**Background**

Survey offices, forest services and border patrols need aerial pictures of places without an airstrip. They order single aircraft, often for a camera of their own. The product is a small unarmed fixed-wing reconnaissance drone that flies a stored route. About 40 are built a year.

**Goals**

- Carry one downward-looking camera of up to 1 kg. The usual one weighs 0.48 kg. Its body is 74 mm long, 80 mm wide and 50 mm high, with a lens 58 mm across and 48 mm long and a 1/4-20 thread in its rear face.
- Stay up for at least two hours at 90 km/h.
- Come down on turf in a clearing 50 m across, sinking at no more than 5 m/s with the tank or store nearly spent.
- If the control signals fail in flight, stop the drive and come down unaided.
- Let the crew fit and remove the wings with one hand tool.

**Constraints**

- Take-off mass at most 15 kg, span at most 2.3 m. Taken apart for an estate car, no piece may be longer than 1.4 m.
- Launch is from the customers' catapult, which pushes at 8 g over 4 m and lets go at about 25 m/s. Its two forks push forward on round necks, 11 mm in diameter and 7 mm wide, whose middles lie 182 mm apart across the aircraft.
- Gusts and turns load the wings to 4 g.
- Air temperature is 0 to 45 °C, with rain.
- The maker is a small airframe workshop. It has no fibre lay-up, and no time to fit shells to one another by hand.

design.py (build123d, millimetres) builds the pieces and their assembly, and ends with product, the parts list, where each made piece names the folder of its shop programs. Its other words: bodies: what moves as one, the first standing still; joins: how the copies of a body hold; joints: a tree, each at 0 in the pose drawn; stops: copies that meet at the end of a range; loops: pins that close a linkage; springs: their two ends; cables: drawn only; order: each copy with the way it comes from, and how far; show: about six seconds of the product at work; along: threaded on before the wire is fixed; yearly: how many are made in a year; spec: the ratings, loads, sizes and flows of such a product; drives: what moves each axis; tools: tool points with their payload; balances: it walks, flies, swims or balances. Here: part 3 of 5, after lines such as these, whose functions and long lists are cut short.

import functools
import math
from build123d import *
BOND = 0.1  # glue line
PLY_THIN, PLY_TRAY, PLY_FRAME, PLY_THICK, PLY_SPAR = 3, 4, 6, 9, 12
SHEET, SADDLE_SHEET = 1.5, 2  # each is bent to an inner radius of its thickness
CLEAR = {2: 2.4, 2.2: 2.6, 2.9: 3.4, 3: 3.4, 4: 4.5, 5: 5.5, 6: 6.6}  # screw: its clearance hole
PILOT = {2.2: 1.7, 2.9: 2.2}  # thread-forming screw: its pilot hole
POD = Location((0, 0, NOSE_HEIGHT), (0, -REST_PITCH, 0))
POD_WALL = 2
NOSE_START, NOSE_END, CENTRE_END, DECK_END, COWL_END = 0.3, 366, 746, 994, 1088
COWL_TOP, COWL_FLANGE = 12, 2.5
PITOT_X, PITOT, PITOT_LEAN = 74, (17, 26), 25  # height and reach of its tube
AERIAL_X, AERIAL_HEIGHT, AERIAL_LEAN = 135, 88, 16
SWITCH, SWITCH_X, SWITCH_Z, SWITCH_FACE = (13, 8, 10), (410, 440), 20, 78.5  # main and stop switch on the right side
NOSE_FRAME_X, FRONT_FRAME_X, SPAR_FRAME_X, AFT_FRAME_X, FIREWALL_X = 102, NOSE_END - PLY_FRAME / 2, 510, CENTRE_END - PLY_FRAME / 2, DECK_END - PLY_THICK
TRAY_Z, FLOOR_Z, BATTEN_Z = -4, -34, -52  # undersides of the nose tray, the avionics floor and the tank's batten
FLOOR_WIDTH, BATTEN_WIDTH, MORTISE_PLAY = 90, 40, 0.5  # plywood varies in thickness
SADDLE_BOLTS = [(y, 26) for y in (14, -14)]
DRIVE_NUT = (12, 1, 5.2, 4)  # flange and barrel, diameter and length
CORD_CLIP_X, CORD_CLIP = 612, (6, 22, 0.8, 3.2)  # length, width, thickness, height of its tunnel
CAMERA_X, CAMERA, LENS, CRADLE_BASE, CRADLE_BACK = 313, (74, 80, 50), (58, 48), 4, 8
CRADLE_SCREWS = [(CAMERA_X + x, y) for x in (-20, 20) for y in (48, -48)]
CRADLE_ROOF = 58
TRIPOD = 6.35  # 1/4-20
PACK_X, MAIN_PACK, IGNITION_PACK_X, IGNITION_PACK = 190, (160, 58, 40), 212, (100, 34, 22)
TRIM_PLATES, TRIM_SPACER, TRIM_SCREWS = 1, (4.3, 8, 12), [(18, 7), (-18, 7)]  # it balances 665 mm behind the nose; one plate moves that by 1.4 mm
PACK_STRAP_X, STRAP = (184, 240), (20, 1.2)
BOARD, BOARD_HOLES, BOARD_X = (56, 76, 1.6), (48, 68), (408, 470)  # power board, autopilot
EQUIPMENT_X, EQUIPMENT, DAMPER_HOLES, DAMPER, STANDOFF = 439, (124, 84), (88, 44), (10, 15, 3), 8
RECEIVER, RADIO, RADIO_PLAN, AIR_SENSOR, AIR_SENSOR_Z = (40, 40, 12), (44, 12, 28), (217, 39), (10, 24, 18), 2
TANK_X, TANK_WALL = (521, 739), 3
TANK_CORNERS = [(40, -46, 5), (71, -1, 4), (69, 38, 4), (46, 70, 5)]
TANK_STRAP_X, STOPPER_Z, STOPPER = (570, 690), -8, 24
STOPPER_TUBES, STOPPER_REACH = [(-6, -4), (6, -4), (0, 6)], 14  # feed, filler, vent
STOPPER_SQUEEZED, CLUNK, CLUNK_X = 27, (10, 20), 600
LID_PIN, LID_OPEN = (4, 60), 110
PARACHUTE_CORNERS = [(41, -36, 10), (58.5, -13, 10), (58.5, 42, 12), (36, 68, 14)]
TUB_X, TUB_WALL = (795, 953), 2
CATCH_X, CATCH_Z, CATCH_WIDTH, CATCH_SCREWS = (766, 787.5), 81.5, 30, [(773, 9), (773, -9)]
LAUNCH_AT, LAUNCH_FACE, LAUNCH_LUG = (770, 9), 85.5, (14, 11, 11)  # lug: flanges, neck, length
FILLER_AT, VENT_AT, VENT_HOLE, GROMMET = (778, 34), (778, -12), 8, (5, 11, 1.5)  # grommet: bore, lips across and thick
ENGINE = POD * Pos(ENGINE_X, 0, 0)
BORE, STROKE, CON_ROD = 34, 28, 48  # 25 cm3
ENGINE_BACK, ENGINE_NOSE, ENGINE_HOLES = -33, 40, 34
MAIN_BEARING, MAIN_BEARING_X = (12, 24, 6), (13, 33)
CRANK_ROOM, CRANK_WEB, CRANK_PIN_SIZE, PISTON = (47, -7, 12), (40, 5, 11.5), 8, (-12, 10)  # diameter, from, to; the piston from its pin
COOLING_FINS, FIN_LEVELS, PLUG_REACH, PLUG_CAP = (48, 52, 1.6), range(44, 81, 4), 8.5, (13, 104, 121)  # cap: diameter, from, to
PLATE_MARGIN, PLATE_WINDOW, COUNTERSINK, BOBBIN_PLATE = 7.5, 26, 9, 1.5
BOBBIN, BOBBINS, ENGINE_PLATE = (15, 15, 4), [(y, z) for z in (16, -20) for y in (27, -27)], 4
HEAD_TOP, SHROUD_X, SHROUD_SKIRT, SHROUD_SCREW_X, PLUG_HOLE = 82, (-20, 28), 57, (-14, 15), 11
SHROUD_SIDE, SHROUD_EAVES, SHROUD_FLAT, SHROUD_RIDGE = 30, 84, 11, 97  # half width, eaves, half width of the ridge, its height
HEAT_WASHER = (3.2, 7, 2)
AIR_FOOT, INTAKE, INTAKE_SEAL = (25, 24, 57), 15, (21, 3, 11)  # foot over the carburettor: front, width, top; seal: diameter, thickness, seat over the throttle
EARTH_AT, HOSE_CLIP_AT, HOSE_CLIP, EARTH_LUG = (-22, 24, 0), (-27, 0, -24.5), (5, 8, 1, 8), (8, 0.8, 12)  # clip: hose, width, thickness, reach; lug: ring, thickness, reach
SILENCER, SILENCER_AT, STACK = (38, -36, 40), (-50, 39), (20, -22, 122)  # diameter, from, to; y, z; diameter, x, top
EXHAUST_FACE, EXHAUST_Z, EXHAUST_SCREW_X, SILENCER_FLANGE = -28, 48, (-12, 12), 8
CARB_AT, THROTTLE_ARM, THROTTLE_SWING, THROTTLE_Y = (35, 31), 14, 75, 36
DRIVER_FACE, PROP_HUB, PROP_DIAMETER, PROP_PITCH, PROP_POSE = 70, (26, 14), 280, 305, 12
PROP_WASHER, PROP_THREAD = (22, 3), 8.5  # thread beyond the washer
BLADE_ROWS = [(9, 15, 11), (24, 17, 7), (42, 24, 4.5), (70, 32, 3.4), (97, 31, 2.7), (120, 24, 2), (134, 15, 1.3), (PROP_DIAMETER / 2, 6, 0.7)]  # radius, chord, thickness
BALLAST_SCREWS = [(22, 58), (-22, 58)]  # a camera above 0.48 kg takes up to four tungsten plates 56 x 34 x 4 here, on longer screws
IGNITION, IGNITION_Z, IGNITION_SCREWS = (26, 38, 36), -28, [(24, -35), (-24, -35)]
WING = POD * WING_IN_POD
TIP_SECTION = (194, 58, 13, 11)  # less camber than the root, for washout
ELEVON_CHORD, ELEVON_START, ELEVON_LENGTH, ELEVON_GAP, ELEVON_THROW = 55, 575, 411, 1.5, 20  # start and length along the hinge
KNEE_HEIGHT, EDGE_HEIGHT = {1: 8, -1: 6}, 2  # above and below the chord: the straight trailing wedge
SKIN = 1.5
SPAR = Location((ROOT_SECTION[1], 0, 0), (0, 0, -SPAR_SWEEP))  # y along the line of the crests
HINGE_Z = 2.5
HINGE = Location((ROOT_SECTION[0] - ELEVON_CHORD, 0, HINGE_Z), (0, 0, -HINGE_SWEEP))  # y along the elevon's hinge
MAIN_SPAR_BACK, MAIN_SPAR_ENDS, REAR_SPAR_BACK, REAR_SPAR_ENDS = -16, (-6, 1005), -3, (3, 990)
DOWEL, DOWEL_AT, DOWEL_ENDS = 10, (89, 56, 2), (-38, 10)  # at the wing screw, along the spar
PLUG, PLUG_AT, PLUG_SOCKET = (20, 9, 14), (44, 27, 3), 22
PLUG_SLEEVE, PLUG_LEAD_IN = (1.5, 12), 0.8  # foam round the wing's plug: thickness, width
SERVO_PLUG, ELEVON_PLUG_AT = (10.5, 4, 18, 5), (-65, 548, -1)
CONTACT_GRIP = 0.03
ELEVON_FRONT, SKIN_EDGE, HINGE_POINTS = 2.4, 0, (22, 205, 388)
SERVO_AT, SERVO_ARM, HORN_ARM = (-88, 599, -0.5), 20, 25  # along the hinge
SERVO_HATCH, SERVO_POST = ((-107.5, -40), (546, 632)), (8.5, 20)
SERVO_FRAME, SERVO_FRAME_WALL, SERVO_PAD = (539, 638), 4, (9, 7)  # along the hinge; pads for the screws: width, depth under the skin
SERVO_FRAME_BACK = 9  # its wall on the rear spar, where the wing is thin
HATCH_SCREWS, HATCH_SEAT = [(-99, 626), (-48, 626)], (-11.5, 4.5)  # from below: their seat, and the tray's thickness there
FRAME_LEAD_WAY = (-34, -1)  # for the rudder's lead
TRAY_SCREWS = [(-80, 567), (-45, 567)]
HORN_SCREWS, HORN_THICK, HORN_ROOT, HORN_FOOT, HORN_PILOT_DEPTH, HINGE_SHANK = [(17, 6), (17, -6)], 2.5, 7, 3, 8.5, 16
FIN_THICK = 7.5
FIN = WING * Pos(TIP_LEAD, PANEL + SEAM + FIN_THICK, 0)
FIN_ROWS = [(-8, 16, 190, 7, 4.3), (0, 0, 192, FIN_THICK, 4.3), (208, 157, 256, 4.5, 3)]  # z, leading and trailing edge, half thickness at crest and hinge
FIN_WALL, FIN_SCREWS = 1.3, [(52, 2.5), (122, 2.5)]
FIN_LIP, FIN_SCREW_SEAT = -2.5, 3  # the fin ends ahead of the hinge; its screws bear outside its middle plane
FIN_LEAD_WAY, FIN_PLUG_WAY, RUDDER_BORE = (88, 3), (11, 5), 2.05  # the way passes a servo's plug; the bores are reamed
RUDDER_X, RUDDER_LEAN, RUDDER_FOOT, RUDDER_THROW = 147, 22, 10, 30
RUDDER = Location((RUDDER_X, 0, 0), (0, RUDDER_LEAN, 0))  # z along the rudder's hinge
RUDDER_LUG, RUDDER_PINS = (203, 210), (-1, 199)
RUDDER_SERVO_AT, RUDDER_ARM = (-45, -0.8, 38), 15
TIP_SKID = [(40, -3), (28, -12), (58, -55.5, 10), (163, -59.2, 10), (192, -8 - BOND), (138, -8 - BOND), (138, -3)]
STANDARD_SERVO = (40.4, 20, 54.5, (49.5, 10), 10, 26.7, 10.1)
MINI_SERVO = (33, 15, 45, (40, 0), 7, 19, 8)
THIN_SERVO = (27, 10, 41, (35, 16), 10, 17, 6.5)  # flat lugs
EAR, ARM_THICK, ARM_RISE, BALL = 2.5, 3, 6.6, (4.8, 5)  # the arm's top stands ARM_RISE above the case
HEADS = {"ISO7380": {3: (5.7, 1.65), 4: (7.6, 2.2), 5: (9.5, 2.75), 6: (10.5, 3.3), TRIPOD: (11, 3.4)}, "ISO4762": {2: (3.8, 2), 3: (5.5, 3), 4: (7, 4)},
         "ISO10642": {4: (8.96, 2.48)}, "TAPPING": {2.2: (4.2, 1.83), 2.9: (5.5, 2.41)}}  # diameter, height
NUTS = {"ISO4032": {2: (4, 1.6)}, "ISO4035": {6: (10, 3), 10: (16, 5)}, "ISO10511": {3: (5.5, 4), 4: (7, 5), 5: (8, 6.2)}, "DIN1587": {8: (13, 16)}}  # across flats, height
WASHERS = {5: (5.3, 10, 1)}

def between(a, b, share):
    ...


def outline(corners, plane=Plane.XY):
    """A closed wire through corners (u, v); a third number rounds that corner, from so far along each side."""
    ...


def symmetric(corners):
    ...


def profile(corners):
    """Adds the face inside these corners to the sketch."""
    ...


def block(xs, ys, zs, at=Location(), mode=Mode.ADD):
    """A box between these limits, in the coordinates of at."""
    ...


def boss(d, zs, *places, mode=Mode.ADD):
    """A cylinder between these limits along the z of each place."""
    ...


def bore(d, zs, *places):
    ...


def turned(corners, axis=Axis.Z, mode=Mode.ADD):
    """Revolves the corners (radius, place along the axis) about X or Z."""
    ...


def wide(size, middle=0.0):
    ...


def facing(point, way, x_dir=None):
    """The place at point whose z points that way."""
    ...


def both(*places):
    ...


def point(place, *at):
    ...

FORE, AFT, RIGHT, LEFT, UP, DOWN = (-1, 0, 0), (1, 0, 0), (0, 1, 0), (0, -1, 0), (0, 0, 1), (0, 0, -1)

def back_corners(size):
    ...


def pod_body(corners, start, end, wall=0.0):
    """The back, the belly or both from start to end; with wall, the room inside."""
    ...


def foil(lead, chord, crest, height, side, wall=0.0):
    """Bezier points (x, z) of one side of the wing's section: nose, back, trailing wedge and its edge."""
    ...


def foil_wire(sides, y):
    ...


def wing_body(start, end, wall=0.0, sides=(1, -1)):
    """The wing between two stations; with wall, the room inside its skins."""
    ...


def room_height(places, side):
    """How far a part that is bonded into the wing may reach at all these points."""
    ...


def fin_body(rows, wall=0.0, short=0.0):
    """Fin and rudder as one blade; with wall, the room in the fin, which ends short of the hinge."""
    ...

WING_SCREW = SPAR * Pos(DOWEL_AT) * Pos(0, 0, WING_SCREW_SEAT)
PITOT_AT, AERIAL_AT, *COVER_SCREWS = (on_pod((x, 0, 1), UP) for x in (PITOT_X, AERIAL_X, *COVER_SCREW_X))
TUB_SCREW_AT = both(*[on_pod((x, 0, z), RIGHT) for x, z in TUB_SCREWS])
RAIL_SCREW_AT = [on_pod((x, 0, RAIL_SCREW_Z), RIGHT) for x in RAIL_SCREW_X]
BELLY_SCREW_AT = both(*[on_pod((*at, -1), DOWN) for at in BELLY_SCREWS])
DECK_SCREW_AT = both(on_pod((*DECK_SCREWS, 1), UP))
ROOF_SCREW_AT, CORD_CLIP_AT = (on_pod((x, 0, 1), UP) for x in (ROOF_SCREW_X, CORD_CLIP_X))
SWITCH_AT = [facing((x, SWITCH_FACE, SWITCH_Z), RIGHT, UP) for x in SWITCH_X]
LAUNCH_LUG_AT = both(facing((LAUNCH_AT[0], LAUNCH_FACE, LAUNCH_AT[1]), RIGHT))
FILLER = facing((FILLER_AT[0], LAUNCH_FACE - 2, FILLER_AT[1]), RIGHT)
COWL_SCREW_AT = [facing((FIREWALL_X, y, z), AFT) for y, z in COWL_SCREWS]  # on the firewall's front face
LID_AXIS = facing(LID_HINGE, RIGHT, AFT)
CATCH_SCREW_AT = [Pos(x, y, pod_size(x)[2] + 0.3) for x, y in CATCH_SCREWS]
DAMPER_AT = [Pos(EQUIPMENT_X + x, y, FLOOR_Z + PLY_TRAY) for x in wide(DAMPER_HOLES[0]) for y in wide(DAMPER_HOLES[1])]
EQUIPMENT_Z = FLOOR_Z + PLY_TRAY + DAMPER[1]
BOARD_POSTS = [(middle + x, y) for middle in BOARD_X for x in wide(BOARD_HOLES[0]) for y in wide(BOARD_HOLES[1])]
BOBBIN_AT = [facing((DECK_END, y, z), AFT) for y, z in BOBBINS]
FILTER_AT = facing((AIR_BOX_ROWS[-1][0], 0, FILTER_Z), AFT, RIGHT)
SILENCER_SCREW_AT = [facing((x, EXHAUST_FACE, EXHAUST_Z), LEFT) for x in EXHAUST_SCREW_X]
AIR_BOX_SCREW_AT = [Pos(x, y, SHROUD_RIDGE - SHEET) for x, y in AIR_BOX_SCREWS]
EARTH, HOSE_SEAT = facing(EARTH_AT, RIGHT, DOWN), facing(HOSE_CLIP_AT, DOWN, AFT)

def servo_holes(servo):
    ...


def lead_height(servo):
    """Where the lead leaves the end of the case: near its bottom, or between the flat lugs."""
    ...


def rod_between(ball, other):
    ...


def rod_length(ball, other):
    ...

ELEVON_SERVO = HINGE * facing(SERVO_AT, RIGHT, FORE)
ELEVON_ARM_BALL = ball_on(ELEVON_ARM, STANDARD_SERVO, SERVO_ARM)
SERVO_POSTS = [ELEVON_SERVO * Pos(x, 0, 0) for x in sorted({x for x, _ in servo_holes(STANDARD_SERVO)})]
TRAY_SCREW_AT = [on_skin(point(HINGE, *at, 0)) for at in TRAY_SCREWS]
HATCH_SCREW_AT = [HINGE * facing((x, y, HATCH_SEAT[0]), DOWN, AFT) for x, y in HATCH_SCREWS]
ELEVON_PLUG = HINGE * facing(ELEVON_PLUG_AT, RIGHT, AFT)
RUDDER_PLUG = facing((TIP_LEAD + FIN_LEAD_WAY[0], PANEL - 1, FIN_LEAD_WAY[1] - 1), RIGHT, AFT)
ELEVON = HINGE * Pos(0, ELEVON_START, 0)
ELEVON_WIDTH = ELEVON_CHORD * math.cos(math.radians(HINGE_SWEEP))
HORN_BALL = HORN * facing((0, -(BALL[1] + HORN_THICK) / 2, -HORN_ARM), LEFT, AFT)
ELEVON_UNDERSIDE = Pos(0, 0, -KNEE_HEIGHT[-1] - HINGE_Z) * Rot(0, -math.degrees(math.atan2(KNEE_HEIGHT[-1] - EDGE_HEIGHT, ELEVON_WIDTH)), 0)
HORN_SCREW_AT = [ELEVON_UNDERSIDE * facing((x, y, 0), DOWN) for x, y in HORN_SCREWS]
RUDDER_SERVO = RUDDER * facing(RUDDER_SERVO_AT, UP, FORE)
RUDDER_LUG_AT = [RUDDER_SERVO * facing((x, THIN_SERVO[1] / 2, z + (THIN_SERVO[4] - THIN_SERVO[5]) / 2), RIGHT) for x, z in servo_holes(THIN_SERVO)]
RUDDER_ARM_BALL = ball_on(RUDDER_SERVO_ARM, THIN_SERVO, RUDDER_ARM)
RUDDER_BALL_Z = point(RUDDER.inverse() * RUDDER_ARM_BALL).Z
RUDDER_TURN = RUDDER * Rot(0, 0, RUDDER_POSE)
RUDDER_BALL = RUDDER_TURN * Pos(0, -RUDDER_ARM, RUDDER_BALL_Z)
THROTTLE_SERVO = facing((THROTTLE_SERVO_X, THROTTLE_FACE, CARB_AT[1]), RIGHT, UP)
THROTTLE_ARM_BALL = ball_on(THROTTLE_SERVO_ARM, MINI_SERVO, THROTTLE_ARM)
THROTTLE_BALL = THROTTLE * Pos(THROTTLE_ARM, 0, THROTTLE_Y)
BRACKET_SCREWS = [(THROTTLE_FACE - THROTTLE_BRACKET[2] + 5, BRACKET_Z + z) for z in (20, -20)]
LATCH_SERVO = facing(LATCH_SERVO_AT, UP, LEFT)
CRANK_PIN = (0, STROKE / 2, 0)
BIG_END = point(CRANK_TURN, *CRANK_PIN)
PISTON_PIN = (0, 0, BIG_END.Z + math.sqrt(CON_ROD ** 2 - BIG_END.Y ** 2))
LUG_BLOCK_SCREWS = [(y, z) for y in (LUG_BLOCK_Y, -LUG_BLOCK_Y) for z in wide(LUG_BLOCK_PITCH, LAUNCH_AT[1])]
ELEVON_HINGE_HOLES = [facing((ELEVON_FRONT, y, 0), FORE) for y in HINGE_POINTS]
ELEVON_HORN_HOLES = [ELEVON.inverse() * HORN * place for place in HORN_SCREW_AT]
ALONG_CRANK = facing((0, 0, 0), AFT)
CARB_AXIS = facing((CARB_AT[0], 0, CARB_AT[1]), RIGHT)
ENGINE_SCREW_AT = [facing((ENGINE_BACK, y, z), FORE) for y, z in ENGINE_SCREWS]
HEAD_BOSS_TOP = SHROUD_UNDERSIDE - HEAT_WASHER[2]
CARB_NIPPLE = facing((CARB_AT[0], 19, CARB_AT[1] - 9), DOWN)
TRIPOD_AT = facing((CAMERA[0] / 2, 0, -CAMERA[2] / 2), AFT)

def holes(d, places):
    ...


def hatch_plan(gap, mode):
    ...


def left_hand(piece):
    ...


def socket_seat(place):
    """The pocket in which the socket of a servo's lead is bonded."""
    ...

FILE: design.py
def make_wing_dowel():  # bonded into the shoulder with the wing on and its screw in; it sets the incidence and takes the wing screw
    a, b = DOWEL_ENDS
    with BuildPart() as dowel:
        turned([(0, a), (DOWEL / 2, a), (DOWEL / 2, b - 1), (DOWEL / 2 - 1, b), (0, b)])
        bore(5, wide(DOWEL), facing((0, 0, 0), AFT))
    return dowel.part


@functools.cache
def make_right_servo_frame():  # bonded to both spars and both skins; the servo's tray is screwed to it at four points
    (start, end), wall, (pad, depth), back = SERVO_FRAME, SERVO_FRAME_WALL, SERVO_PAD, REAR_SPAR_BACK - PLY_FRAME - BOND
    with BuildPart() as room:
        block((-140, back - SERVO_FRAME_BACK), (start + wall, end - wall), (-30, 30), HINGE)
        for screw in TRAY_SCREW_AT:
            block((start - TRAY_SCREWS[0][1], pad / 2), wide(pad), (-depth, 5), screw, Mode.SUBTRACT)
        for screw in HATCH_SCREW_AT:
            block(wide(pad), (-end + HATCH_SCREWS[0][1], pad / 2), (-35, -HATCH_SEAT[1]), screw, Mode.SUBTRACT)
        block(wide(SERVO_PLUG[0] + 4), wide(SERVO_PLUG[1] + 4), (-12, -2), ELEVON_PLUG, Mode.SUBTRACT)
    with BuildPart() as frame:
        add(wing_body(480, 680, SKIN + BOND))
        block((-130, back), SERVO_FRAME, (-29, 29), HINGE, Mode.INTERSECT)
        block((-100, MAIN_SPAR_BACK + BOND), (0, 1100), (-30, 30), SPAR, Mode.SUBTRACT)
        add(room.part, mode=Mode.SUBTRACT)
        bore(CLEAR[2.9], (-depth - 1, 0), *TRAY_SCREW_AT)
        bore(PILOT[2.9], (-15, 0), *HATCH_SCREW_AT)
        socket_seat(ELEVON_PLUG)
        bore(3.4, (0, HINGE_SHANK + 5), ELEVON * ELEVON_HINGE_HOLES[0])
        bore(8, (start - 1, end + 1), HINGE * facing((FRAME_LEAD_WAY[0], 0, FRAME_LEAD_WAY[1]), RIGHT))
    return frame.part


def make_left_servo_frame():
    return left_hand(make_right_servo_frame())


@functools.cache
def make_right_servo_tray():  # shuts the hatch in the lower skin and carries the elevon's servo
    half = STANDARD_SERVO[1] / 2
    with BuildPart() as tray:
        add(wing_body(480, 680))
        hatch_plan(0, Mode.INTERSECT)
        block((-60, 40), (-half - BOND, 30), (-60, 60), ELEVON_SERVO, Mode.SUBTRACT)
        for post in SERVO_POSTS:
            corners = [point(post, x, 0, z) for x in wide(SERVO_POST[0]) for z in (0, -SERVO_POST[1])]
            top = room_height(corners, 1) - post.position.Z
            block(wide(SERVO_POST[0]), (-half - 1, top), (-SERVO_POST[1], 0), post)
        for screw in TRAY_SCREW_AT:
            boss(7.5, (point(ELEVON_SERVO, 0, -half - 0.5, 0).Z - screw.position.Z, -SERVO_PAD[1]), screw)
            bore(PILOT[2.9], (-17.5, 0), screw)
        boss(SERVO_PAD[0], (-HATCH_SEAT[1], 0), *HATCH_SCREW_AT)
        bore(6.2, (0, 5), *HATCH_SCREW_AT)
        bore(CLEAR[2.9], (-HATCH_SEAT[1], 0), *HATCH_SCREW_AT)
        bore(PILOT[2.9], (-10.5, 0), *[ELEVON_SERVO * Pos(*at) for at in servo_holes(STANDARD_SERVO)])
        top = STANDARD_SERVO[4] + ARM_RISE
        block((-12, 12), (-30, 0), (top - ARM_THICK - 0.7, top + 0.7), ELEVON_SERVO, Mode.SUBTRACT)  # the arm's slot
    return tray.part


def make_left_servo_tray():
    return left_hand(make_right_servo_tray())


def elevon_section():
    """Corners (x, z) about the hinge; the nose is bevelled below it."""
    face = lambda x, side: (x, side * (KNEE_HEIGHT[side] - (KNEE_HEIGHT[side] - EDGE_HEIGHT) * x / ELEVON_WIDTH) - HINGE_Z)
    return [face(ELEVON_FRONT, 1), (ELEVON_FRONT, -2.5), face(ELEVON_FRONT + 3, -1), face(ELEVON_WIDTH, -1), face(ELEVON_WIDTH, 1)]


@functools.cache
def make_right_elevon():
    with BuildPart() as elevon:
        with BuildSketch(Plane.XZ):
            profile(elevon_section())
        extrude(amount=-ELEVON_LENGTH)
        bore(3.2, (-HINGE_SHANK - 1, 1), *ELEVON_HINGE_HOLES)
        bore(PILOT[2.2], (-HORN_PILOT_DEPTH, 1), *ELEVON_HORN_HOLES)
    return elevon.part


def make_left_elevon():
    return left_hand(make_right_elevon())


def make_elevon_horn():
    with BuildPart() as horn:
        with BuildSketch(Plane.XZ):
            profile([(8, -9), (-2.6, -HORN_ARM + 2.3), (2.2, -HORN_ARM - 2.7), (27, -7.6)])
            with Locations((0, -HORN_ARM)):
                Circle(3.5)
            holes(2.1, [(0, -HORN_ARM)])
        extrude(amount=HORN_ROOT / 2, both=True)
        with BuildSketch(Plane.YZ):  # it thins from the foot to the eye
            profile(symmetric([(HORN_THICK / 2, -HORN_ARM - 5), (HORN_THICK / 2, 6 - HORN_ARM), (HORN_ROOT / 2, -10), (HORN_ROOT / 2, 0)]))
        extrude(amount=30, both=True, mode=Mode.INTERSECT)
        block((7, 28), (-9.5, 9.5), (-HORN_FOOT, 0), ELEVON_UNDERSIDE)
        bore(CLEAR[2.2], (-1, HORN_FOOT + 1), *HORN_SCREW_AT)
    return horn.part

# ---------------------------------------------------------------- fin

def fin_row(z):
    return between(FIN_ROWS[1], FIN_ROWS[2], z / FIN_ROWS[2][0])


def rudder_nose(gap, mode):
    """The cone about the hinge that is the rudder's nose, and with a gap the fin's cove."""
    length = (FIN_ROWS[2][0] + 6) / math.cos(math.radians(RUDDER_LEAN))
    with Locations(RUDDER):
        Cone(FIN_ROWS[1][4] - 0.1 + gap, FIN_ROWS[2][4] - 0.15 + gap, length, align=(Align.CENTER, Align.CENTER, Align.MIN), mode=mode)


@functools.cache
def make_right_fin():
    length, width, over, _, top, bottom, output = THIN_SERVO
    middle = output - length / 2
    with BuildPart() as bay:
        block((FIN_LIP, 80), (-10, 10), (-30, 260), RUDDER)
        rudder_nose(0.5, Mode.ADD)
        boss(2 * FIN_ROWS[1][4] + 0.9, (0, RUDDER_FOOT + 4), RUDDER)  # relief at the cove's foot
        block((0, 300), (-10, 10), (-60, RUDDER_FOOT - 1.2), mode=Mode.SUBTRACT)
    with BuildPart() as room:
        add(fin_body([fin_row(12), fin_row(FIN_ROWS[2][0] - 2)], FIN_WALL, 8))
        block(wide(over + 4, middle), (-10, 10), (-bottom - 3, top + ARM_RISE + 3), RUDDER_SERVO, Mode.SUBTRACT)
        for z in (100, 150):  # ribs
            block((FIN_ROWS[2][1] * z / FIN_ROWS[2][0] + 25, 300), (-10, 10), wide(FIN_WALL, z), mode=Mode.SUBTRACT)
    with BuildPart() as fin:
        add(fin_body(FIN_ROWS))
        root = Face(foil_wire([foil(0, *TIP_SECTION[:2], height, side) for side, height in ((1, TIP_SECTION[2]), (-1, TIP_SECTION[3]))], -FIN_THICK))
        extrude(root, amount=FIN_THICK - PLY_THIN / 2 - 2 * BOND, dir=RIGHT)
        add([bay.part, room.part], mode=Mode.SUBTRACT)
        boss(5.4, RUDDER_LUG, RUDDER)
        block((-6, 0), wide(4.4), RUDDER_LUG, RUDDER)
        bore(2.05, (-20, RUDDER_LUG[1]), RUDDER)
        block(wide(length + 0.6, middle), (-width / 2, 10), (-bottom - 0.3, top + ARM_RISE + 0.8), RUDDER_SERVO, Mode.SUBTRACT)
        block(wide(18), (1, 10), (top + 2, top + ARM_RISE + 0.8), RUDDER_SERVO, Mode.SUBTRACT)
        block(wide(over + 0.6, middle), (width / 2 - SHEET, 10), (-bottom - 0.3, top + 0.3), RUDDER_SERVO, Mode.SUBTRACT)
        bore(PILOT[2.2], (-7.2, 0), *RUDDER_LUG_AT)
        (way_x, way_z), (long, short) = FIN_LEAD_WAY, FIN_PLUG_WAY  # the servo's plug and the loose powder leave through the root
        block(wide(long, way_x), (-10, short / 2), wide(long, way_z + 1), mode=Mode.SUBTRACT)
        block(wide(long, way_x), wide(short), (way_z, way_z + 14), mode=Mode.SUBTRACT)
        block((output - 1, output + 13), wide(short), wide(long - 1, lead_height(THIN_SERVO)), RUDDER_SERVO, Mode.SUBTRACT)
        for x, z in FIN_SCREWS:
            bore(CLEAR[4], (-10, 10), facing((x, 0, z), RIGHT))
            bore(8, (FIN_SCREW_SEAT, 10), facing((x, 0, z), RIGHT))
        block((TIP_SKID[1][0] - 1, TIP_SKID[-1][0] + BOND), wide(PLY_THIN + 2 * BOND), (-12, TIP_SKID[0][1] + BOND), mode=Mode.SUBTRACT)
    return fin.part


def make_left_fin():
    return left_hand(make_right_fin())


@functools.cache
def make_right_rudder():
    horn_z = RUDDER_BALL_Z - BALL[1] / 2
    with BuildPart() as rudder:
        add(fin_body(FIN_ROWS[1:]))
        block((-250, 0), (-10, 10), (-80, 260), RUDDER, Mode.SUBTRACT)
        rudder_nose(0, Mode.ADD)
        block((100, 300), (-10, 10), (RUDDER_FOOT, FIN_ROWS[2][0]), mode=Mode.INTERSECT)
        block((-6, 3.4), (-6, 6), (RUDDER_LUG[0] - 0.25, RUDDER_LUG[1] + 0.25), RUDDER, Mode.SUBTRACT)
        with BuildSketch(Plane(RUDDER * Pos(0, 0, horn_z))):
            profile([(1.5, -3), (-2.8, -RUDDER_ARM + 1), (2.4, -RUDDER_ARM - 1.8), (14, -2)])
            with Locations((0, -RUDDER_ARM)):
                Circle(3)
            holes(2.1, [(0, -RUDDER_ARM)])
        extrude(amount=-HORN_THICK)
        bore(RUDDER_BORE, (0, RUDDER_PINS[0] + 25), RUDDER)
        bore(RUDDER_BORE, (RUDDER_PINS[1] - 0.5, 230), RUDDER)
    return rudder.part


def make_left_rudder():
    return left_hand(make_right_rudder())


def make_tip_skid():  # deep enough to keep the propeller's whole disc off the ground
    with BuildPart() as skid:
        with BuildSketch(Plane.XZ):
            profile(TIP_SKID)
        extrude(amount=PLY_THIN / 2, both=True)
    return skid.part


# ---------------------------------------------------------------- engine, bought as one unit

def make_crankcase():
    (room, room_from, room_to), (_, outer, width) = CRANK_ROOM, MAIN_BEARING
    with BuildPart() as case:
        turned([(0, ENGINE_BACK), (20, ENGINE_BACK), (20, room_from - 6), (26, room_from - 6, 2), (26, room_to + 3, 3), (15, room_to + 8), (15, ENGINE_NOSE), (0, ENGINE_NOSE)], Axis.X)
        boss(8, (-22, 0), *ENGINE_SCREW_AT)
        boss(BORE + 7, (14, HEAD_TOP))
        for z in FIN_LEVELS:
            with BuildSketch(Plane.XY.offset(z)):
                RectangleRounded(*COOLING_FINS[:2], 9)
            extrude(amount=COOLING_FINS[2])
        block(wide(34), (EXHAUST_FACE, -10), wide(14, EXHAUST_Z))
        boss(7, (HEAD_TOP - 1, HEAD_BOSS_TOP), *[Pos(x, 0) for x in SHROUD_SCREW_X])
        block(wide(16, CARB_AT[0] - 3), wide(16), (10, 18))  # the carburettor's seat
        boss(8, (-7, 0), EARTH, HOSE_SEAT)
        bore(4, (-8, 0), EARTH, HOSE_SEAT)
        bore(room, (room_from, room_to), ALONG_CRANK)
        bore(BORE, (0, HEAD_TOP - PLUG_REACH))
        bore(outer - 4, (0, ENGINE_NOSE), ALONG_CRANK)
        for x in MAIN_BEARING_X:
            bore(outer, (x, x + width), ALONG_CRANK)
        bore(10, (HEAD_TOP - PLUG_REACH - 1, HEAD_TOP + 1))
        block(wide(14), (EXHAUST_FACE - 1, 0), wide(8, EXHAUST_Z), mode=Mode.SUBTRACT)
        bore(4, (-12, 0), *ENGINE_SCREW_AT)
        bore(4, (-10, 0), *SILENCER_SCREW_AT)
        bore(3, (HEAD_BOSS_TOP - 9, HEAD_BOSS_TOP), *[Pos(x, 0) for x in SHROUD_SCREW_X])
    return case.part


def make_carburettor():  # with the ring that carries the timing sensor
    x, z = CARB_AT
    with BuildPart() as carb:
        block(wide(18, x), wide(24), (18, z + 10))
        boss(INTAKE, (z, z + 18), Pos(x, 0))
        boss(INTAKE_SEAL[0], (z + 9, z + INTAKE_SEAL[2]), Pos(x, 0))
        boss(36, (ENGINE_NOSE + 0.5, ENGINE_NOSE + 5), ALONG_CRANK)
        block((x + 5.5, x + 9), wide(12), (14, 20))
        boss(9, (0, 22), CARB_AXIS)
        boss(5, (0, CARB_NIPPLE.position.Y + 2.5), facing((x, 0, CARB_NIPPLE.position.Z), RIGHT))  # fuel elbow and mixture needles, on the side away from the silencer
        boss(3.5, (0, 9), CARB_NIPPLE)
        boss(4, (0, 5), *[facing((x + at, 12, CARB_NIPPLE.position.Z), RIGHT) for at in (-6, 6)])
        bore(PROP_HUB[0] + 1.5, (ENGINE_NOSE, ENGINE_NOSE + 6), ALONG_CRANK)
        bore(11, (19, z + 19), Pos(x, 0))
        bore(5.05, (-11, 23), CARB_AXIS)
    return carb.part


def make_throttle_lever():  # with its spindle and butterfly
    top = THROTTLE_Y - BALL[1] / 2
    with BuildPart() as lever:
        boss(5, (-10.9, top))
        boss(8, (22.1, 24))
        boss(10.6, (-0.4, 0.4), Rot(0, 0, THROTTLE_SWING / 2) * facing((0, 0, 0), AFT))
        arm_plate(THROTTLE_ARM, top)
    return lever.part


def make_crankshaft():
    (web, web_from, web_to), journal, hub = CRANK_WEB, MAIN_BEARING[0] / 2, PROP_HUB[0] / 2
    end = DRIVER_FACE + PROP_HUB[1] + PROP_WASHER[1] + PROP_THREAD
    with BuildPart() as crank:
        turned([(0, web_from), (web / 2, web_from), (web / 2, web_to), (journal + 1.5, web_to), (journal + 1.5, MAIN_BEARING_X[0]), (journal, MAIN_BEARING_X[0]),
                (journal, MAIN_BEARING_X[1] + MAIN_BEARING[2]), (journal + 1.5, MAIN_BEARING_X[1] + MAIN_BEARING[2]), (journal + 1.5, ENGINE_NOSE + 1), (hub, ENGINE_NOSE + 1),
                (hub, DRIVER_FACE), (4, DRIVER_FACE), (4, end - 0.6), (3.4, end), (0, end)], Axis.X)
        for side in (1, -1):  # leaves the counterweight
            block((web_from - 1, web_to + 0.5), (4, web), (side * 9, side * web), mode=Mode.SUBTRACT)
        boss(CRANK_PIN_SIZE, (-web_from, web_from), facing(CRANK_PIN, AFT))
        for angle in range(0, 360, 20):  # the driver's knurl
            block((DRIVER_FACE - 0.4, DRIVER_FACE + 1), (6, hub + 1), wide(0.8), Rot(angle, 0, 0), Mode.SUBTRACT)
    return crank.part


def make_con_rod():
    with BuildPart() as rod:
        block((0, CON_ROD), wide(8), wide(5))
        boss(16, wide(9.8))
        boss(13, wide(9.8), Pos(CON_ROD, 0))
        bore(CRANK_PIN_SIZE + 0.04, wide(11), Location(), Pos(CON_ROD, 0))
    return rod.part


def make_piston():  # with its pin
    with BuildPart() as piston:
        boss(BORE - 0.06, PISTON)
        bore(BORE - 5, (PISTON[0], 7))
        for side in (1, -1):
            boss(13, (5, BORE / 2 - 2), facing((0, 0, 0), (side, 0, 0)))
        boss(CRANK_PIN_SIZE, wide(12), ALONG_CRANK)
    return piston.part


def make_bearing_inner_ring():
    hole, _, width = MAIN_BEARING
    with BuildPart() as ring:
        boss(hole + 3.8, (0, width))
        bore(hole, (0, width))
    return ring.part


def make_bearing_outer_ring():  # with its balls and seals
    hole, outer, width = MAIN_BEARING
    with BuildPart() as ring:
        boss(outer, (0, width))
        bore(hole + 3.84, (0, width))
    return ring.part


def make_spark_plug():  # M10 x 1
    with BuildPart() as plug:
        turned([(0, -PLUG_REACH), (5, -PLUG_REACH), (5, 0), (7, 0), (7, 7), (4.5, 9), (4.5, 28), (2, 28), (2, 33), (0, 33)])
        with BuildSketch(Plane.XY.offset(2)):
            RegularPolygon(7, 6, major_radius=False)
        extrude(amount=5)
    return plug.part


def make_plug_cap():
    d, low, high = PLUG_CAP[0], PLUG_CAP[1] - HEAD_TOP, PLUG_CAP[2] - HEAD_TOP
    with BuildPart() as cap:
        turned([(4.5, low), (d / 2, low), (d / 2, high, 3), (0, high), (0, 33), (2, 33), (2, 28), (4.5, 28)])
        boss(7, (3, 13), facing((0, 0, high - 5), RIGHT))
    return cap.part


def make_silencer():
    (d, front, back), (y, z), (stack, stack_x, top) = SILENCER, SILENCER_AT, STACK
    with BuildPart() as silencer:
        boss(d, (front, back), facing((0, y, z), AFT))
        fillet(silencer.edges().filter_by(GeomType.CIRCLE), 5)
        boss(stack, (z, top), Pos(stack_x, y))
        block(wide(34), (y, EXHAUST_FACE), wide(14, EXHAUST_Z))
        bore(d - 3, (front + 3, back - 3), facing((0, y, z), AFT))
        boss(10.5, (0, 43), *SILENCER_SCREW_AT)
        block((front, back), (y - d, 0), (z - d, top), mode=Mode.INTERSECT)
        bore(stack - 3, (z, top), Pos(stack_x, y))
        block(wide(13), (y, EXHAUST_FACE + 1), wide(8, EXHAUST_Z), mode=Mode.SUBTRACT)
        bore(CLEAR[4], (-1, 10), *SILENCER_SCREW_AT)
        bore(8, (SILENCER_FLANGE, 50), *SILENCER_SCREW_AT)
    return silencer.part


def make_propeller():  # z aft from the driver's face; left-handed, so it pushes on an engine that turns the usual way
    (hub, length), sections = PROP_HUB, []
    for radius, chord, thick in BLADE_ROWS:
        angle = min(math.degrees(math.atan2(PROP_PITCH, 2 * math.pi * radius)), 50)
        sections.append(Wire([Edge.make_ellipse(chord / 2, thick / 2, Plane.YZ.offset(radius).rotated((-angle, 0, 0)))]).moved(Pos(0, 0, length / 2)))
    with BuildPart() as propeller:
        with PolarLocations(0, 2):
            add(Solid.make_loft(sections))
        boss(hub, (0, length))
        bore(8.1, (-1, length + 1))
    return propeller.part


def make_propeller_washer():
    with BuildPart() as washer:
        turned([(4.1, 0), (PROP_WASHER[0] / 2, 0), (PROP_WASHER[0] / 2, 1), (8, PROP_WASHER[1]), (4.1, PROP_WASHER[1])])
    return washer.part


@functools.cache
def make_bobbin_plate():  # with its stud
    with BuildPart() as plate:
        turned([(0, -10), (1.5, -10), (2, -9.5), (2, 0), (BOBBIN[0] / 2 - 0.3, 0), (BOBBIN[0] / 2 - 0.3, BOBBIN_PLATE), (0, BOBBIN_PLATE)])
    return plate.part


def make_bobbin_rubber():
    with BuildPart() as rubber:
        boss(BOBBIN[0], (BOBBIN_PLATE, BOBBIN[1] - BOBBIN_PLATE))
    return rubber.part


def make_trim_spacer():
    hole, outer, length = TRIM_SPACER
    with BuildPart() as spacer:
        boss(outer, (0, length))
        bore(hole, (0, length))
    return spacer.part


def make_heat_washer():  # keeps the cylinder's heat from the shroud
    hole, outer, thick = HEAT_WASHER
    with BuildPart() as washer:
        boss(outer, (0, thick))
        bore(hole, (0, thick))
    return washer.part


def make_earth_lug():  # crimped on the ignition's earth strap
    ring, thick, reach = EARTH_LUG
    with BuildPart() as lug:
        boss(ring, (0, thick))
        block((0, reach - 4), wide(3.6), (0, thick))
        boss(3.8, (reach - 6, reach), facing((0, 0, 1.9), AFT))
        bore(4.3, (0, thick))
    return lug.part


def make_hose_clip():
    hose, width, thick, reach = HOSE_CLIP
    loop = facing((reach, 0, thick + hose / 2), RIGHT)
    with BuildPart() as clip:
        block((-width / 2, reach), wide(width), (0, thick))
        boss(hose + 2 * thick, wide(width), loop)
        bore(hose, wide(width), loop)
        bore(CLEAR[4], (0, thick))
    return clip.part


def make_intake_seal():  # squeezed by a third under the air box
    with BuildPart() as seal:
        boss(INTAKE_SEAL[0], (0, INTAKE_SEAL[1]))
        bore(INTAKE, (0, INTAKE_SEAL[1]))
    return seal.part


# ---------------------------------------------------------------- servos and linkages

def arm_plate(reach, top, hole=2):
    with BuildSketch(Plane.XY.offset(top)) as arm:
        profile([(0, -4), (reach, -2.7), (reach, 2.7), (0, 4)])
        Circle(4)
        with Locations((reach, 0)):
            Circle(2.7)
        holes(hole, [(reach, 0)])
    extrude(arm.sketch, amount=-ARM_THICK)


@functools.cache
def servo_case(servo):
    length, width, over, _, top, bottom, output = servo
    middle = output - length / 2
    with BuildPart() as case:
        block(wide(length, middle), wide(width), (-bottom, top))
        fillet(case.edges().filter_by(Axis.Z), 1)
        if servo == THIN_SERVO:
            for x, z in servo_holes(servo):
                block((x, middle), (width / 2 - SHEET, width / 2), wide(6, z + (top - bottom) / 2))
                lug = facing((x, width / 2, z + (top - bottom) / 2), RIGHT)
                boss(over - servo[3][0], (-SHEET, 0), lug)
                bore(CLEAR[2.2], (-SHEET, 0), lug)
        else:
            with BuildSketch():
                with Locations((middle, 0)):
                    RectangleRounded(over, width, 1.5)
                holes(CLEAR[2.9 if servo == STANDARD_SERVO else 2.2], servo_holes(servo))
            extrude(amount=EAR)
        boss(0.9 * min(width, 14), (top, top + 1.6))
        bore(5.96, (top - 3, top + 1.6))
    return case.part


@functools.cache
def servo_arm(servo, reach, hole=2):
    """The output spline with its clamped aluminium arm."""
    top = servo[4] + ARM_RISE
    with BuildPart() as arm:
        boss(5.9, (servo[4] - 2.95, top))
        boss(8, (servo[4] + 1.65, top))
        arm_plate(reach, top, hole)
    return arm.part


def make_latch_peg():  # threaded in the arm, plain above it
    with BuildPart() as peg:
        turned([(0, 0), (1.2, 0), (1.5, 0.3), (1.5, 2 * ARM_THICK), (0, 2 * ARM_THICK)])
        block(wide(4), wide(0.4), (2 * ARM_THICK - 0.8, 2 * ARM_THICK), mode=Mode.SUBTRACT)
    return peg.part


@functools.cache
def pushrod(length):
    with BuildPart() as rod:
        boss(3, (4, length - 4), ALONG_CRANK)
        for x, way in ((0, AFT), (length, FORE)):
            boss(8, wide(3), Pos(x, 0))
            boss(4.4, (3.5, 16), facing((x, 0, 0), way))
            with Locations((x, 0)):
                Sphere(BALL[0] / 2 + 0.02, mode=Mode.SUBTRACT)
    return rod.part


@functools.cache
def make_link_ball():
    with BuildPart() as ball:
        Sphere(BALL[0] / 2)
        boss(3.2, wide(BALL[1]))
        bore(2.1, wide(BALL[1] + 1))
    return ball.part


@functools.cache
def make_hinge_fork():
    with BuildPart() as fork:
        boss(3, (1.5, HINGE_SHANK + ELEVON_FRONT), facing((0, 0, 0), FORE))
        boss(4.4, wide(4.4), facing((0, 0, 0), RIGHT))
        block((-3, -1), wide(4.4), wide(3))
        bore(4.7, wide(1.9), facing((0, 0, 0), RIGHT))
        boss(1.5, wide(4), facing((0, 0, 0), RIGHT))
    return fork.part


@functools.cache
def make_hinge_eye():
    with BuildPart() as eye:
        boss(3, (ELEVON_FRONT, HINGE_SHANK + ELEVON_FRONT), ALONG_CRANK)
        block((1, 3), wide(1.8), wide(2.4))
        boss(4.4, wide(1.8), facing((0, 0, 0), RIGHT))
        bore(1.55, wide(2), facing((0, 0, 0), RIGHT))
    return eye.part


# ---------------------------------------------------------------- equipment

def cased(size, radius=3):
    with BuildPart() as unit:
        with BuildSketch():
            RectangleRounded(*size[:2], radius)
        extrude(amount=size[2])
    return unit.part


def make_camera():  # z is its line of sight
    lens, reach = LENS
    with BuildPart() as camera:
        with Locations((0, 0, -CAMERA[2])):
            add(cased(CAMERA, 4))
        turned([(0, 0), (lens / 2, 0), (lens / 2, 14), (lens / 2 - 2, 14), (lens / 2 - 2, 30), (lens / 2, 30), (lens / 2, reach), (17, reach), (15, reach - 3), (0, reach - 3)])
        bore(TRIPOD, (-7, 0), TRIPOD_AT)  # 1/4-20 tripod thread
    return camera.part


def band(corners):
    """A strap along z, drawn tight round these corners."""
    with BuildPart() as strap:
        for grow, mode in ((STRAP[1], Mode.ADD), (0, Mode.SUBTRACT)):
            with BuildSketch():
                profile(symmetric(corners))
                if grow:
                    offset(amount=grow)
            extrude(amount=STRAP[0] / 2, both=True, mode=mode)
    return strap.part


def make_pack_strap():
    top = TRAY_Z + PLY_TRAY + MAIN_PACK[2]
    return band([(MAIN_PACK[1] / 2, TRAY_Z), (MAIN_PACK[1] / 2, top), (IGNITION_PACK[1] / 2, top + IGNITION_PACK[2])])


def make_tank_strap():
    return band([(BATTEN_WIDTH / 2, BATTEN_Z), (*TANK_CORNERS[0][:2], 4), *[(y, z, 2 * cut) for y, z, cut in TANK_CORNERS[1:]]])


def make_tank_stopper():  # drawn as its screw spreads it, an eighth wider than the tank's hole
    with BuildPart() as stopper:
        turned([(0, -12), (STOPPER / 2 - 1, -12), (STOPPER_SQUEEZED / 2, -7), (STOPPER_SQUEEZED / 2, 0), (STOPPER / 2 + 3, 0), (STOPPER / 2 + 3, 2), (0, 2)])
        boss(4, (-22, STOPPER_REACH), *[Pos(at) for at in STOPPER_TUBES])
        bore(3, (-22, STOPPER_REACH), *[Pos(at) for at in STOPPER_TUBES])
    return stopper.part


def make_clunk():  # weights the pickup hose, and filters the fuel
    d, length = CLUNK
    with BuildPart() as clunk:
        turned([(0, 0), (d / 2, 0, 2), (d / 2, length), (2, length), (2, length + 6), (1.3, length + 6), (1.3, 3), (0, 3)])
    return clunk.part


def make_filler_valve():
    with BuildPart() as valve:
        turned([(1.5, -21), (2, -21), (2, -13), (5, -13), (5, 0), (7, 0), (7, 1.5), (6.5, 2), (3, 2), (3, -2), (1.5, -2)])
    return valve.part


def make_cord_clip():  # holds the bridle's two front legs on the back, and tears when the canopy pulls
    (length, width, thick, tunnel), half = CORD_CLIP, CORD_CLIP[3] + 0.4
    with BuildPart() as clip:
        with BuildSketch(Plane(CORD_CLIP_AT * Location(Plane.YZ))):
            profile(symmetric([(width / 2, -2), (width / 2, thick - 0.3), (half + thick + 1, thick, 1), (half + thick, tunnel + thick, 1.8)]))
            RectangleRounded(2 * half, 2 * tunnel, 1, mode=Mode.SUBTRACT)
        extrude(amount=length / 2, both=True)
        add(pod_body(back_corners, *wide(4 * length, CORD_CLIP_X), -BOND), mode=Mode.SUBTRACT)
    return clip.part


def make_grommet():  # z = 0 on the belly's outer face
    (hole, lips, thick), r = GROMMET, VENT_HOLE / 2
    with BuildPart() as grommet:
        turned([(hole / 2, thick), (lips / 2, thick, 1), (lips / 2, 0), (r, 0), (r, -POD_WALL), (lips / 2, -POD_WALL), (lips / 2, -POD_WALL - thick, 1), (hole / 2, -POD_WALL - thick)])
    return grommet.part


def make_parachute():  # packed in its bag
    with BuildPart() as pack:
        with BuildSketch(Plane.YZ.offset(TUB_X[0] + TUB_WALL + 0.5)):
            profile(symmetric(PARACHUTE_CORNERS))
        extrude(amount=TUB_X[1] - TUB_X[0] - 2 * TUB_WALL - 4)
        fillet([edge for face in pack.faces().filter_by(Plane.YZ) for edge in face.edges()], 8)
    return pack.part


def make_ignition_unit():  # x = 0 on the firewall
    depth, width, height = IGNITION
    with BuildPart() as unit:
        block((-depth, 0), wide(width), wide(height, IGNITION_Z))
        fillet(unit.edges().filter_by(Axis.X), 3)
        for y, z in IGNITION_SCREWS:
            block((-2, 0), (0, y + math.copysign(4, y)), wide(8, z))
            bore(CLEAR[2.9], (-1, 3), facing((0, y, z), FORE))
    return unit.part


def make_air_sensor():
    with BuildPart() as sensor:
        add(cased(AIR_SENSOR, 1.5))
        boss(3, (0, 5), Pos(0, 0, AIR_SENSOR[2]))
    return sensor.part


def make_pitot_mast():  # z square to the nose cover
    tube = Rot(0, PITOT_LEAN, 0) * facing((0, 0, PITOT[0]), FORE)
    with BuildPart() as mast:
        turned([(0, -14), (1.5, -14), (1.5, -9), (3, -9), (3, 0), (6.5, 0), (6, 2), (0, 2)])
        with BuildSketch(Plane.XY.offset(2)):
            Ellipse(5.5, 4)
        with BuildSketch(Plane.XY.offset(tube.position.Z)):
            with Locations((tube.position.X, 0)):
                Ellipse(4.5, 2.4)
        loft()
        boss(6, (-6, 8), tube)
        boss(3.5, (8, PITOT[1]), tube)
        bore(1.5, (0, PITOT[1]), tube)
    return mast.part


def make_aerial():
    with BuildPart() as aerial:
        turned([(0, -10), (3, -10), (3, 0), (5.5, 0), (5.5, 3), (4.5, 6), (0, 6)])
        with Locations(Rot(0, AERIAL_LEAN, 0) * Pos(0, 0, 3)):
            Cone(4, 2.5, AERIAL_HEIGHT - 3, align=(Align.CENTER, Align.CENTER, Align.MIN))
    return aerial.part


@functools.cache
def make_toggle_switch():
    with BuildPart() as switch:
        block(wide(SWITCH[0]), wide(SWITCH[1]), (-2 - SWITCH[2], -2))
        for x in (-3.5, 3.5):
            block(wide(0.8, x), wide(2), (-7 - SWITCH[2], -2 - SWITCH[2]))
        turned([(0, -2), (3, -2), (3, 5), (1.35, 5), (1.6, 13.5), (1, 14.8), (0, 14.8)])
    return switch.part


def keyed_section(width, thick):
    """Corners of a plug that goes in one way round only."""
    key = thick / 3
    return [(-width / 2, -thick / 2), (width / 2 - key, -thick / 2), (width / 2, 0), (width / 2 - key, thick / 2), (-width / 2, thick / 2)]


def plug_nose(steps, mode):
    """The keyed nose of the wing's plug, or its room in the socket; steps are (depth, growth)."""
    add(Solid.make_loft([outline(keyed_section(PLUG[0] - 4 + 2 * grow, PLUG[1] - 4 + 2 * grow), Plane.XY.offset(-depth)) for depth, grow in steps], ruled=True), mode=mode)


@functools.cache
def make_wing_plug():
    with BuildPart() as plug:
        block(wide(PLUG[0]), wide(PLUG[1]), (0, PLUG[2]))
        plug_nose([(0, 0), (6 - 2 * PLUG_LEAD_IN, 0), (6, -PLUG_LEAD_IN)], Mode.ADD)
    return plug.part


@functools.cache
def make_shoulder_socket():
    with BuildPart() as socket:
        block(wide(PLUG[0]), wide(PLUG[1]), (-PLUG_SOCKET, 0))
        plug_nose([(0, 0.15 + PLUG_LEAD_IN), (2 * PLUG_LEAD_IN, 0.15), (6.5, 0.15)], Mode.SUBTRACT)
    return socket.part


def make_plug_sleeve():  # lets the wing's plug float, so that it carries none of the wing's load
    thick, width = PLUG_SLEEVE
    with BuildPart() as sleeve:
        block(wide(PLUG[0] + 2 * thick), wide(PLUG[1] + 2 * thick), (PLUG[2] - width, PLUG[2]))
        block(wide(PLUG[0]), wide(PLUG[1]), (0, PLUG[2]), mode=Mode.SUBTRACT)
    return sleeve.part


@functools.cache
def lead_plug(size, oversize=CONTACT_GRIP):  # z = 0 at its socket's mouth
    width, thick, length, grip = size
    with BuildPart() as plug:
        with BuildSketch(Plane.XY.offset(-length / 2)):
            profile(keyed_section(width - 2.4 + oversize, thick - 1.4 + oversize))
        extrude(amount=length / 2 + grip)
    return plug.part


@functools.cache
def lead_socket(size):
    width, thick, length, _ = size
    with BuildPart() as socket:
        block(wide(width), wide(thick), (-length, 0))
        add(lead_plug(size, 0), mode=Mode.SUBTRACT)
    return socket.part


@functools.cache
def make_damper():  # rubber between two tapped steel ends, drawn as one solid
    d, height, thread = DAMPER
    with BuildPart() as damper:
        turned([(0, 0), (d / 2, 0), (d / 2, 2), (d / 2 - 1, height / 2), (d / 2, height - 2), (d / 2, height), (0, height)])
        bore(thread, (0, 4.6), Location(), facing((0, 0, height), DOWN))
    return damper.part


@functools.cache
def make_drive_nut():
    flange, thick, barrel, length = DRIVE_NUT
    with BuildPart() as nut:
        turned([(2, thick), (flange / 2, thick), (flange / 2, 0), (barrel / 2, 0), (barrel / 2, -length), (2, -length)])
    return nut.part


# ---------------------------------------------------------------- standard parts

def hexagon(flats, zs, mode=Mode.ADD):
    with BuildSketch(Plane.XY.offset(zs[0])) as outline_:
        RegularPolygon(flats / 2, 6, major_radius=False)
    extrude(outline_.sketch, amount=zs[1] - zs[0], mode=mode)


@functools.cache
def screw(kind, d, length):
    (head, height), r = HEADS[kind][d], d / 2
    tip = [(0, -length), (0.2 * r, -length), (r, 0.8 * d - length)] if kind == "TAPPING" else [(0, -length), (0.76 * r, -length), (r, 0.24 * r - length)]
    crown = {"ISO4762": [(r, 0), (head / 2, 0), (head / 2, height, 0.1 * d), (0, height)], "ISO10642": [(r, -height), (head / 2, 0), (0, 0)],
             "ISO7380": [(r, 0), (head / 2, 0), (head / 2, 0.2 * height), (0.36 * head, 0.78 * height, 0.1 * head), (0.2 * head, height), (0, height)],
             "TAPPING": [(r, 0), (head / 2, 0), (head / 2, height, 0.5 * height), (0, height)]}[kind]
    top = crown[-1][1]
    with BuildPart() as part:
        turned(tip + crown)
        if kind == "TAPPING":
            for turn in (0, 90):
                block(wide(0.55 * head), wide(0.12 * head), (0.4 * top, top), Rot(0, 0, turn), Mode.SUBTRACT)
        else:
            hexagon((0.75 if kind == "ISO4762" else 0.6) * d, (top - 0.55 * height, top), Mode.SUBTRACT)
    return part.part


@functools.cache
def standard_part(name):
    kind, size = name.split()
    d, length = [*map(float, size.lstrip("M").split("x")), 0][:2]
    if kind in HEADS:
        return screw(kind, d, length)
    with BuildPart() as part:
        if kind == "DIN1587":
            flats, height = NUTS[kind][d]
            hexagon(flats, (0, 0.4 * height))
            turned([(0, 0), (0.47 * flats, 0), (0.47 * flats, height, 0.46 * flats), (0, height)])
            bore(d, (0, 0.6 * height))
        elif kind in NUTS:
            flats, height = NUTS[kind][d]
            hexagon(flats, (0, height * (0.76 if kind == "ISO10511" else 1)))
            boss(0.9 * flats, (0, height))
            bore(d, (0, height))
        elif kind == "ISO2338":
            turned([(0, 0), (0.4 * d, 0), (d / 2, 0.1 * d), (d / 2, length - 0.1 * d), (0.4 * d, length), (0, length)])
        else:
            hole, outer, zs = {"INSERT": (d, d + 1, (-length, 0)), "STANDOFF": (d, 4.2, (0, length))}.get(kind) or (*WASHERS[d][:2], (0, WASHERS[d][2]))
            boss(outer, zs)
            bore(hole, zs)
    return part.part

# ---------------------------------------------------------------- where the copies lie

def within(frame, places):
    return [frame * place for place in places]


def pair(frame, *places):
    """The places in the right wing or fin, then those in the left one."""
    return both(*within(frame, places or [Location()]))


def station(x):
    return POD * Location(Plane.YZ.offset(x))


def flipped(place):
    return place * Rot(180, 0, 0)


RIGHT_WING, LEFT_WING = pair(WING)
RIGHT_FIN, LEFT_FIN = pair(FIN)
RUDDER_PLACES = pair(FIN, RUDDER_TURN * RUDDER.inverse())
TRAY_TOP, BOARD_Z = TRAY_Z + PLY_TRAY, EQUIPMENT_Z + STANDOFF
POWER_BOARD, AUTOPILOT_BOARD = (Pos(x, 0, BOARD_Z) for x in BOARD_X)
CAMERA_AT, RECEIVER_AT = Pos(CAMERA_X, 0, TRAY_TOP + CRADLE_BASE), Pos(CAMERA_X - 2, 0, TRAY_TOP + CRADLE_ROOF + 3 + BOND)
RADIO_AT, AIR_SENSOR_AT = Pos(*RADIO_PLAN, TRAY_TOP + BOND), Pos(NOSE_FRAME_X - BOND - AIR_SENSOR[0] / 2, 0, AIR_SENSOR_Z - AIR_SENSOR[2] / 2)
CLUNK_AT = facing((CLUNK_X, 0, TANK_CORNERS[0][1] + TANK_WALL + CLUNK[0] / 2), AFT)
PROPELLER_AT = ENGINE * facing((DRIVER_FACE, 0, 0), AFT, RIGHT) * Rot(0, 0, PROP_POSE)
BEARING_AT = [ENGINE * facing((x, 0, 0), AFT) for x in MAIN_BEARING_X]
CON_ROD_AT = ENGINE * facing(BIG_END, AFT, Vector(PISTON_PIN) - BIG_END)
HINGE_AT = pair(WING * ELEVON, *[Pos(0, y, 0) for y in HINGE_POINTS])

SERVO_PLUG_AT = pair(WING, ELEVON_PLUG, RUDDER_PLUG)
TRIM_AT = [POD * facing((NOSE_FRAME_X, y, z), FORE) for y, z in TRIM_SCREWS]
DRIVE_NUT_AT = within(POD, [*[facing((x, y, TRAY_Z), DOWN) for x, y in CRADLE_SCREWS], *[facing((FIREWALL_X, y, z), FORE) for y, z in BOBBINS],
                            *[facing((NOSE_FRAME_X + PLY_TRAY, y, z), AFT) for y, z in TRIM_SCREWS],
                            *[facing((FIREWALL_X, y, z), FORE) for y, z in BALLAST_SCREWS]])
SADDLE_BOLT_AT = [POD * facing((x, y, z), way) for x, way in ((FRONT_FRAME_X, FORE), (SPAR_FRAME_X + PLY_FRAME, AFT)) for y, z in SADDLE_BOLTS]
ARM_BALLS = [*pair(WING, ELEVON_ARM_BALL), *pair(FIN, RUDDER_ARM_BALL), POD * THROTTLE_ARM_BALL]  # elevons, rudders, throttle
HORN_BALLS = [*pair(WING, HORN_BALL), *pair(FIN, RUDDER_BALL), POD * THROTTLE_BALL]
RODS = [rod_between(*balls) for balls in zip(ARM_BALLS, HORN_BALLS)]
ROD_LENGTHS = [rod_length(*balls) for balls in zip(ARM_BALLS, HORN_BALLS)]


def raised(places, z):
    return [place * Pos(0, 0, z) for place in places]


def under(places, z):
    return [flipped(place) for place in raised(places, -z)]


def ears(place, servo):
    return [place * Pos(*at) for at in servo_holes(servo)]


FASTENERS = {  # name: the standard part, and the places of its copies
    "Cover screw": ("ISO7380 M3x8", within(POD, COVER_SCREWS)),
    "Cover insert": ("INSERT M3x6", within(POD, raised(COVER_SCREWS, -POD_WALL - BOND))),
    "Rail insert": ("INSERT M3x4", pair(POD, *raised(RAIL_SCREW_AT, -POD_WALL - 0.05))),
    "Rail screw": ("ISO7380 M3x6", pair(POD, *RAIL_SCREW_AT)),
    "Belly screw": ("TAPPING 2.9x9.5", within(POD, BELLY_SCREW_AT)),
    "Roof screw": ("TAPPING 2.9x9.5", [POD * ROOF_SCREW_AT]),
    "Deck screw": ("TAPPING 2.9x13", within(POD, DECK_SCREW_AT)),
    "Mast nut": ("ISO4035 M6", within(POD, under([PITOT_AT], POD_WALL + 0.25) + under([AERIAL_AT], POD_WALL + 0.12))),
    "Switch nut": ("ISO4035 M6x0.75", within(POD, SWITCH_AT)),
    "Cradle screw": ("ISO7380 M4x10", [POD * Pos(x, y, TRAY_TOP + CRADLE_BASE) for x, y in CRADLE_SCREWS]),
    "Trim screw": ("ISO4762 M4x20", raised(TRIM_AT, TRIM_SPACER[2] + TRIM_PLATES * SADDLE_SHEET)),
    "Damper screw": ("ISO7380 M3x8", within(POD, under(DAMPER_AT, PLY_TRAY))),
    "Tray screw": ("ISO7380 M3x5", within(POD, raised(DAMPER_AT, DAMPER[1] + SHEET))),
    "Standoff": (f"STANDOFF M3x{STANDOFF}", [POD * Pos(x, y, EQUIPMENT_Z) for x, y in BOARD_POSTS]),
    "Board screw": ("ISO7380 M3x6", [POD * Pos(x, y, BOARD_Z + BOARD[2]) for x, y in BOARD_POSTS]),
    "Saddle washer": ("ISO7089 M5", SADDLE_BOLT_AT),
    "Saddle bolt": ("ISO7380 M5x16", raised(SADDLE_BOLT_AT, WASHERS[5][2])),
    "Saddle nut": ("ISO10511 M5", under(SADDLE_BOLT_AT, PLY_FRAME + SADDLE_SHEET)),
    "Lug block screw": ("ISO7380 M4x14", [POD * facing((AFT_FRAME_X, y, z), FORE) for y, z in LUG_BLOCK_SCREWS]),
    "Lug screw": ("ISO7380 M6x20", within(POD, raised(LAUNCH_LUG_AT, LAUNCH_LUG[2]))),
    "Filler nut": ("ISO4035 M10x1", within(POD, under([FILLER], 6))),
    "Tub screw": ("TAPPING 2.9x9.5", within(POD, TUB_SCREW_AT)),
    "Lid pin": ("ISO2338 {}x{}".format(*LID_PIN), [POD * LID_AXIS * Pos(0, 0, -LID_PIN[1] / 2)]),
    "Catch screw": ("ISO7380 M3x10", within(POD, CATCH_SCREW_AT)),
    "Catch nut": ("ISO10511 M3", [POD * facing((x, y, CATCH_Z - SHEET), DOWN) for x, y in CATCH_SCREWS]),
    "Latch servo screw": ("TAPPING 2.9x9.5", within(POD, under(ears(LATCH_SERVO, STANDARD_SERVO), 0))),
    "Firewall screw": ("TAPPING 2.9x9.5", [POD * facing((FIREWALL_X - thick, y, z), FORE) for thick, places in ((SHEET, BRACKET_SCREWS), (2, IGNITION_SCREWS)) for y, z in places]),
    "Throttle servo screw": ("TAPPING 2.2x6.5", within(POD, raised(ears(THROTTLE_SERVO, MINI_SERVO), EAR))),
    "Engine screw": ("ISO10642 M4x12", within(ENGINE, raised(ENGINE_SCREW_AT, ENGINE_PLATE))),
    "Bobbin nut": ("ISO10511 M4", within(POD, raised(BOBBIN_AT, BOBBIN[1] + ENGINE_PLATE))),
    "Ballast screw": ("ISO7380 M4x10", within(POD, [facing((DECK_END, y, z), AFT) for y, z in BALLAST_SCREWS])),
    "Cowl insert": ("INSERT M3x6", within(POD, COWL_SCREW_AT)),
    "Cowl screw": ("ISO7380 M3x16", within(POD, raised(COWL_SCREW_AT, PLY_THICK + COWL_FLANGE))),
    "Silencer screw": ("ISO4762 M4x16", within(ENGINE, raised(SILENCER_SCREW_AT, SILENCER_FLANGE))),
    "Shroud screw": ("ISO7380 M3x10", [ENGINE * Pos(x, 0, SHROUD_RIDGE) for x in SHROUD_SCREW_X]),
    "Air box screw": ("ISO7380 M3x6", within(ENGINE, raised(AIR_BOX_SCREW_AT, SHEET))),
    "Earth screw": ("ISO7380 M4x8", [ENGINE * EARTH * Pos(0, 0, EARTH_LUG[1])]),
    "Hose clip screw": ("ISO7380 M4x8", [ENGINE * HOSE_SEAT * Pos(0, 0, HOSE_CLIP[2])]),
    "Filter screw": ("ISO7380 M3x8", [ENGINE * FILTER_AT]),
    "Propeller nut": ("DIN1587 M8", raised([PROPELLER_AT], PROP_HUB[1] + PROP_WASHER[1])),
    "Wing screw": ("ISO7380 M5x12", pair(WING, WING_SCREW)),
